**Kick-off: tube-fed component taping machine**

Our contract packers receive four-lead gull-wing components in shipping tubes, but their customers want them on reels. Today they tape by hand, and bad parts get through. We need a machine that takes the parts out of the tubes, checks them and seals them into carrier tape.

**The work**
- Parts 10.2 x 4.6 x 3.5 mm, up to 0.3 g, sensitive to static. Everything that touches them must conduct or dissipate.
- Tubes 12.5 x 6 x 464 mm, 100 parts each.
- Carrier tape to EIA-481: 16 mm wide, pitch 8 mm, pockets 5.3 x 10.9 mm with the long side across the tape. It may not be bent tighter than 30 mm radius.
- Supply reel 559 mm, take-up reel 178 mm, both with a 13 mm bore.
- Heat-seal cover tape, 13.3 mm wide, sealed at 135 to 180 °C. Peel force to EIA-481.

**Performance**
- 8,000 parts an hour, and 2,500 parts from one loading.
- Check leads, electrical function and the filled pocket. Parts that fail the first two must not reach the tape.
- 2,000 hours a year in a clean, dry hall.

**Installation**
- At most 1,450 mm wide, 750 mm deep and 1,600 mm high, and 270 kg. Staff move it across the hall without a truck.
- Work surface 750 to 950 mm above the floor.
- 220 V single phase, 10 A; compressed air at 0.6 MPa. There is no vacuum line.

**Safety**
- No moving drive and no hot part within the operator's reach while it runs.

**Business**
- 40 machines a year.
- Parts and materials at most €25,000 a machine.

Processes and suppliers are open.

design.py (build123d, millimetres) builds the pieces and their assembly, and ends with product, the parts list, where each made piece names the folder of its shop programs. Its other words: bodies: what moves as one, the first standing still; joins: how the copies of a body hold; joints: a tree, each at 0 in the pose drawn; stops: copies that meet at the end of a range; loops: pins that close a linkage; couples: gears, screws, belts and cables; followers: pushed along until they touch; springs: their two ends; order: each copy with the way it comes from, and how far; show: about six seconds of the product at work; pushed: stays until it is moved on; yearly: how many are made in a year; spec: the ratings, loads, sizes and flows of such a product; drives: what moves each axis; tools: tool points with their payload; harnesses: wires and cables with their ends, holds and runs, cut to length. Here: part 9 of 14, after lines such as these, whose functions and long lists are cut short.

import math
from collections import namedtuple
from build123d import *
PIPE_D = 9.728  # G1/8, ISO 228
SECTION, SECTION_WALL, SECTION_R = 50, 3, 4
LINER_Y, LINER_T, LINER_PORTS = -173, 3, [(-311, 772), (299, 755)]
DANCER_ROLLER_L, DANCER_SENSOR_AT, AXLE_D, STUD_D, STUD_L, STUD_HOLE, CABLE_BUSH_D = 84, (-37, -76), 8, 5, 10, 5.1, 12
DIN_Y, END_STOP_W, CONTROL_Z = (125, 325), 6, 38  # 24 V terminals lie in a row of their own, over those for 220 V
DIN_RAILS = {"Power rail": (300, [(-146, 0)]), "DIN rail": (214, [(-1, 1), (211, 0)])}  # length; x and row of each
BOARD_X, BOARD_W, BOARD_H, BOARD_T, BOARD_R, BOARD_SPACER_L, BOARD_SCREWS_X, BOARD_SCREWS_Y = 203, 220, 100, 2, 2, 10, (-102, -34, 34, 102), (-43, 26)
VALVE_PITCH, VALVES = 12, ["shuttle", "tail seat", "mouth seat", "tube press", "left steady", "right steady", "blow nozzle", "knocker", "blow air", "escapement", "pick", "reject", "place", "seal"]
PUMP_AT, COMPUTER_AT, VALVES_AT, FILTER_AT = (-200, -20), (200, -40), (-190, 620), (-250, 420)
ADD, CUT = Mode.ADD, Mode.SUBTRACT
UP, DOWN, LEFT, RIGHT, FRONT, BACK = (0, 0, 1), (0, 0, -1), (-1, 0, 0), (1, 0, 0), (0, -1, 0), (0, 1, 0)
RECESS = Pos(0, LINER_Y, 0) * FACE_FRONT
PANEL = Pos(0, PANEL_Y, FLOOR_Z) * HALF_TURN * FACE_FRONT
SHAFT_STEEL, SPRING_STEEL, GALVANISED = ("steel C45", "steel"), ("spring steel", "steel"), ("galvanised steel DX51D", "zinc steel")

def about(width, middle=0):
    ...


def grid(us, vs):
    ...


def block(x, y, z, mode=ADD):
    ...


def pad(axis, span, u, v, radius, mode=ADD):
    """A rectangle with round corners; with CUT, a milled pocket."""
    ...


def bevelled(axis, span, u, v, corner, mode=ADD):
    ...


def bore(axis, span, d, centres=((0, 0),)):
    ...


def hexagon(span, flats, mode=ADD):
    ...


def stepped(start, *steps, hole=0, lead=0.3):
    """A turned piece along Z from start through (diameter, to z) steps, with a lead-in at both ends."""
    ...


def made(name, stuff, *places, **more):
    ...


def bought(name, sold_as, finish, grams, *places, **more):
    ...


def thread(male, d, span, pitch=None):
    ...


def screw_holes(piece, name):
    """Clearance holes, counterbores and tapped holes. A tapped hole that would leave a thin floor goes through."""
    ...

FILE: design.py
def make_mains_inlet():
    with BuildPart() as inlet:
        pad("Z", (0, 3), about(50), about(22), 5)
        pad("Z", (-18, 0), about(27), about(19.5), 2)
        bevelled("Z", (-14, 3), about(24), about(16), 3, CUT)
        for x, y in ((-7, -2), (7, -2), (0, 2)):
            block(about(2, x), about(4, y), (-14, 0))
        screw_holes(inlet, "Mains inlet")
    return inlet.part


def make_grommet():
    with BuildPart() as grommet:
        stepped(-SECTION_WALL - 1.5, (20, -SECTION_WALL), (18, 0), (22, 2), hole=14)
    return grommet.part


def make_cable_bush(d=CABLE_BUSH_D, length=LINER_T):
    """Pushed into a hole from one side, up to its collar."""
    with BuildPart() as bush:
        stepped(-length, (d + 0.2, 0), (d + 3, 1.5), hole=d - 3)
    return bush.part


def make_air_inlet():
    with BuildPart() as fitting:
        stepped(-12, (16, 0), (18, 20), lead=1)
        hexagon((0, 5), 20)
        bore("Z", (-12, 20), 8)
    return fitting.part


def make_earth_stud():
    with BuildPart() as stud:
        stepped(0, (10, 3), (5, 14))
        hexagon((6, 10), 8)
    return stud.part


RAIL_UNITS = {  # sold as; width, height, depth, terminals a row; grams; rail; x on the plate
    "Breaker": ("residual-current circuit breaker 2-pole, 220 V C10", (36, 85, 72, 2), 220, 0, -268),
    "Contactor": ("contactor 3-pole 12 A with mirror contact, coil 24 V", (45, 77, 86, 4), 350, 0, -220),
    "Power supply": ("rail power supply 220 V to 24 V 10 A, 240 W", (63, 110, 114, 4), 1000, 0, -162),
    "Safety relay": ("two-channel safety relay 24 V with monitored reset, three contacts 6 A", (22.5, 99, 114, 3), 170, 0, -116),
    "PLC": ("PLC 24 V, 36 inputs, 24 transistor outputs, 4 pulse axes", (182, 90, 83, 24), 750, 2, BOARD_X),
    "Output module": ("PLC expansion module 24 V, 8 transistor outputs", (18, 90, 83, 2), 90, 2, BOARD_X + 100),
    "Fuse terminals": ("two fuse terminals 24 V: 5 A for the stepper drives, 1 A for the PLC", (16, 78, 56, 2), 40, 0, -92),
    "Earth bar": ("protective earth terminal bar for top-hat rail, ten ways", (40, 56, 46, 5), 70, 0, -36),
    "Heater terminals": ("terminal block set with two fuses 1 A, neutral and earth, 220 V", (24, 78, 56, 4), 70, 1, -87),
    "Heater relay": ("solid-state relay 220 V 10 A, input 24 V", (22.5, 90, 100, 2), 160, 1, -62, -37),
    "Motor relays": ("two-way relay module 220 V with fuses 2 A, coils 24 V", (40, 78, 60, 6), 110, 1, -2),
    "Vibrator controller": ("vibratory feeder controller 220 V with fuse 1 A", (45, 90, 100, 4), 250, 1, 43),
    "Fibre amplifier": ("two-channel fibre sensor amplifier 24 V", (10, 72, 46, 1), 25, 1, 74),
}
BOARD_PLUGS = {  # housing; x and y of its mouth on the board. Those on an edge face outward, the others upward.
    "terminals": ("ferrule", -68, -BOARD_H / 2), "plc": ("IDC 40", 10, -14), "fans 1": ("JST XH 4", 75, -14), "fans 2": ("JST XH 4", 97, -14),
    **{name: (f"pluggable 3.81 {ways}", x, BOARD_H / 2) for name, ways, x in (
        ("test", 4, -99), ("taper", 4, -80.5), ("drive", 13, -45), ("valves", 15, 11.5), ("air", 4, 51), ("feeder", 12, 84.5))},
    **{name: (f"pluggable 3.81 {ways}", x, 12) for name, ways, x in (("vision", 8, -85), ("heat", 12, -38), ("screen", 8, 9), ("lamp", 4, 46), ("doors", 12, 83))},
    "safety": ("ferrule", 86, -BOARD_H / 2), "sealer": ("pluggable 3.81 7", -35.5, -14), "dump": ("pluggable 3.81 2", 56, -14),
}
VALVE_KINDS = {  # sold as; hose ports; what they work
    "Double-acting valve": ("5/2 solenoid valve 10 mm with gasket, 24 V 1 W", 2, [*VALVES[:4], "seal"]),
    "Single-acting valve": ("3/2 solenoid valve 10 mm with gasket, 24 V 1 W", 1, VALVES[4:10]),
    "Vacuum valve": ("direct-acting 3/2 vacuum valve 10 mm with gasket and blow-off throttle, 24 V 1 W", 1, VALVES[10:13]),
}
SANDWICHES = {  # sold as; height of the port; the valves that stand on them
    "Supply plate": ("individual supply plate 10 mm with a push-in port for hose 6", (7.5,), ["seal"]),
}
PORT_UNITS = {  # sold as; across, long, passage; grams; the ends of galleries that they sit in
    "Air fitting": ("push-in fitting G1/8 for hose 6", (12, 16, 4), 8, [("air", LEFT)]),
    "Vacuum fitting": ("push-in fitting G1/8 for hose 10", (17, 24, 6.5), 18, [("vacuum", LEFT)]),
    "Silencer": ("sintered silencer G1/8", (11.5, 18), 7, [("exhaust", LEFT), ("exhaust", RIGHT)]),
    "Pressure switch": ("two-wire pressure switch G1/8, 0.4 MPa, 24 V", (15, 34), 15, [("air", RIGHT)]),
    "Vacuum switch": ("two-wire vacuum switch G1/8, -40 kPa, 24 V", (15, 34), 15, [("vacuum", RIGHT)]),
}
VALVE_X, VALVE_COPIES = {name: VALVE_PITCH * ((len(VALVES) - 1) / 2 - k) for k, name in enumerate(VALVES)}, {}
BOARD_SCREWS, VACUUM_FILTER, PORT_STUD = grid(BOARD_SCREWS_X, BOARD_SCREWS_Y), (18, 60, 6.5), [thread(True, PIPE_D, (-6, 0))]
DRIVE_CASES = {"Servo drive": (55, 145, 130), "Stepper drive": (34, 96, 76), "Feed drive": (34, 96, 76)}
BEHIND_LINER = Pos(0, 0, -LINER_T) * Rot(0, 180, 0)
BOARD, MANIFOLD = PANEL * Pos(BOARD_X, DIN_Y[1], BOARD_SPACER_L), RECESS * Pos(*VALVES_AT) * BEHIND_LINER
made("Mounting plate", GALVANISED, PANEL)
for rail, (length, places) in DIN_RAILS.items():
    bought(rail, f"top-hat rail 35 x 7.5 x {length}", "zinc steel", round(0.35 * length), *[PANEL * Pos(x, DIN_Y[row]) for x, row in places])
bought("End stop", "snap-on end bracket for top-hat rail 35", "grey plastic", 5, material="PA6")
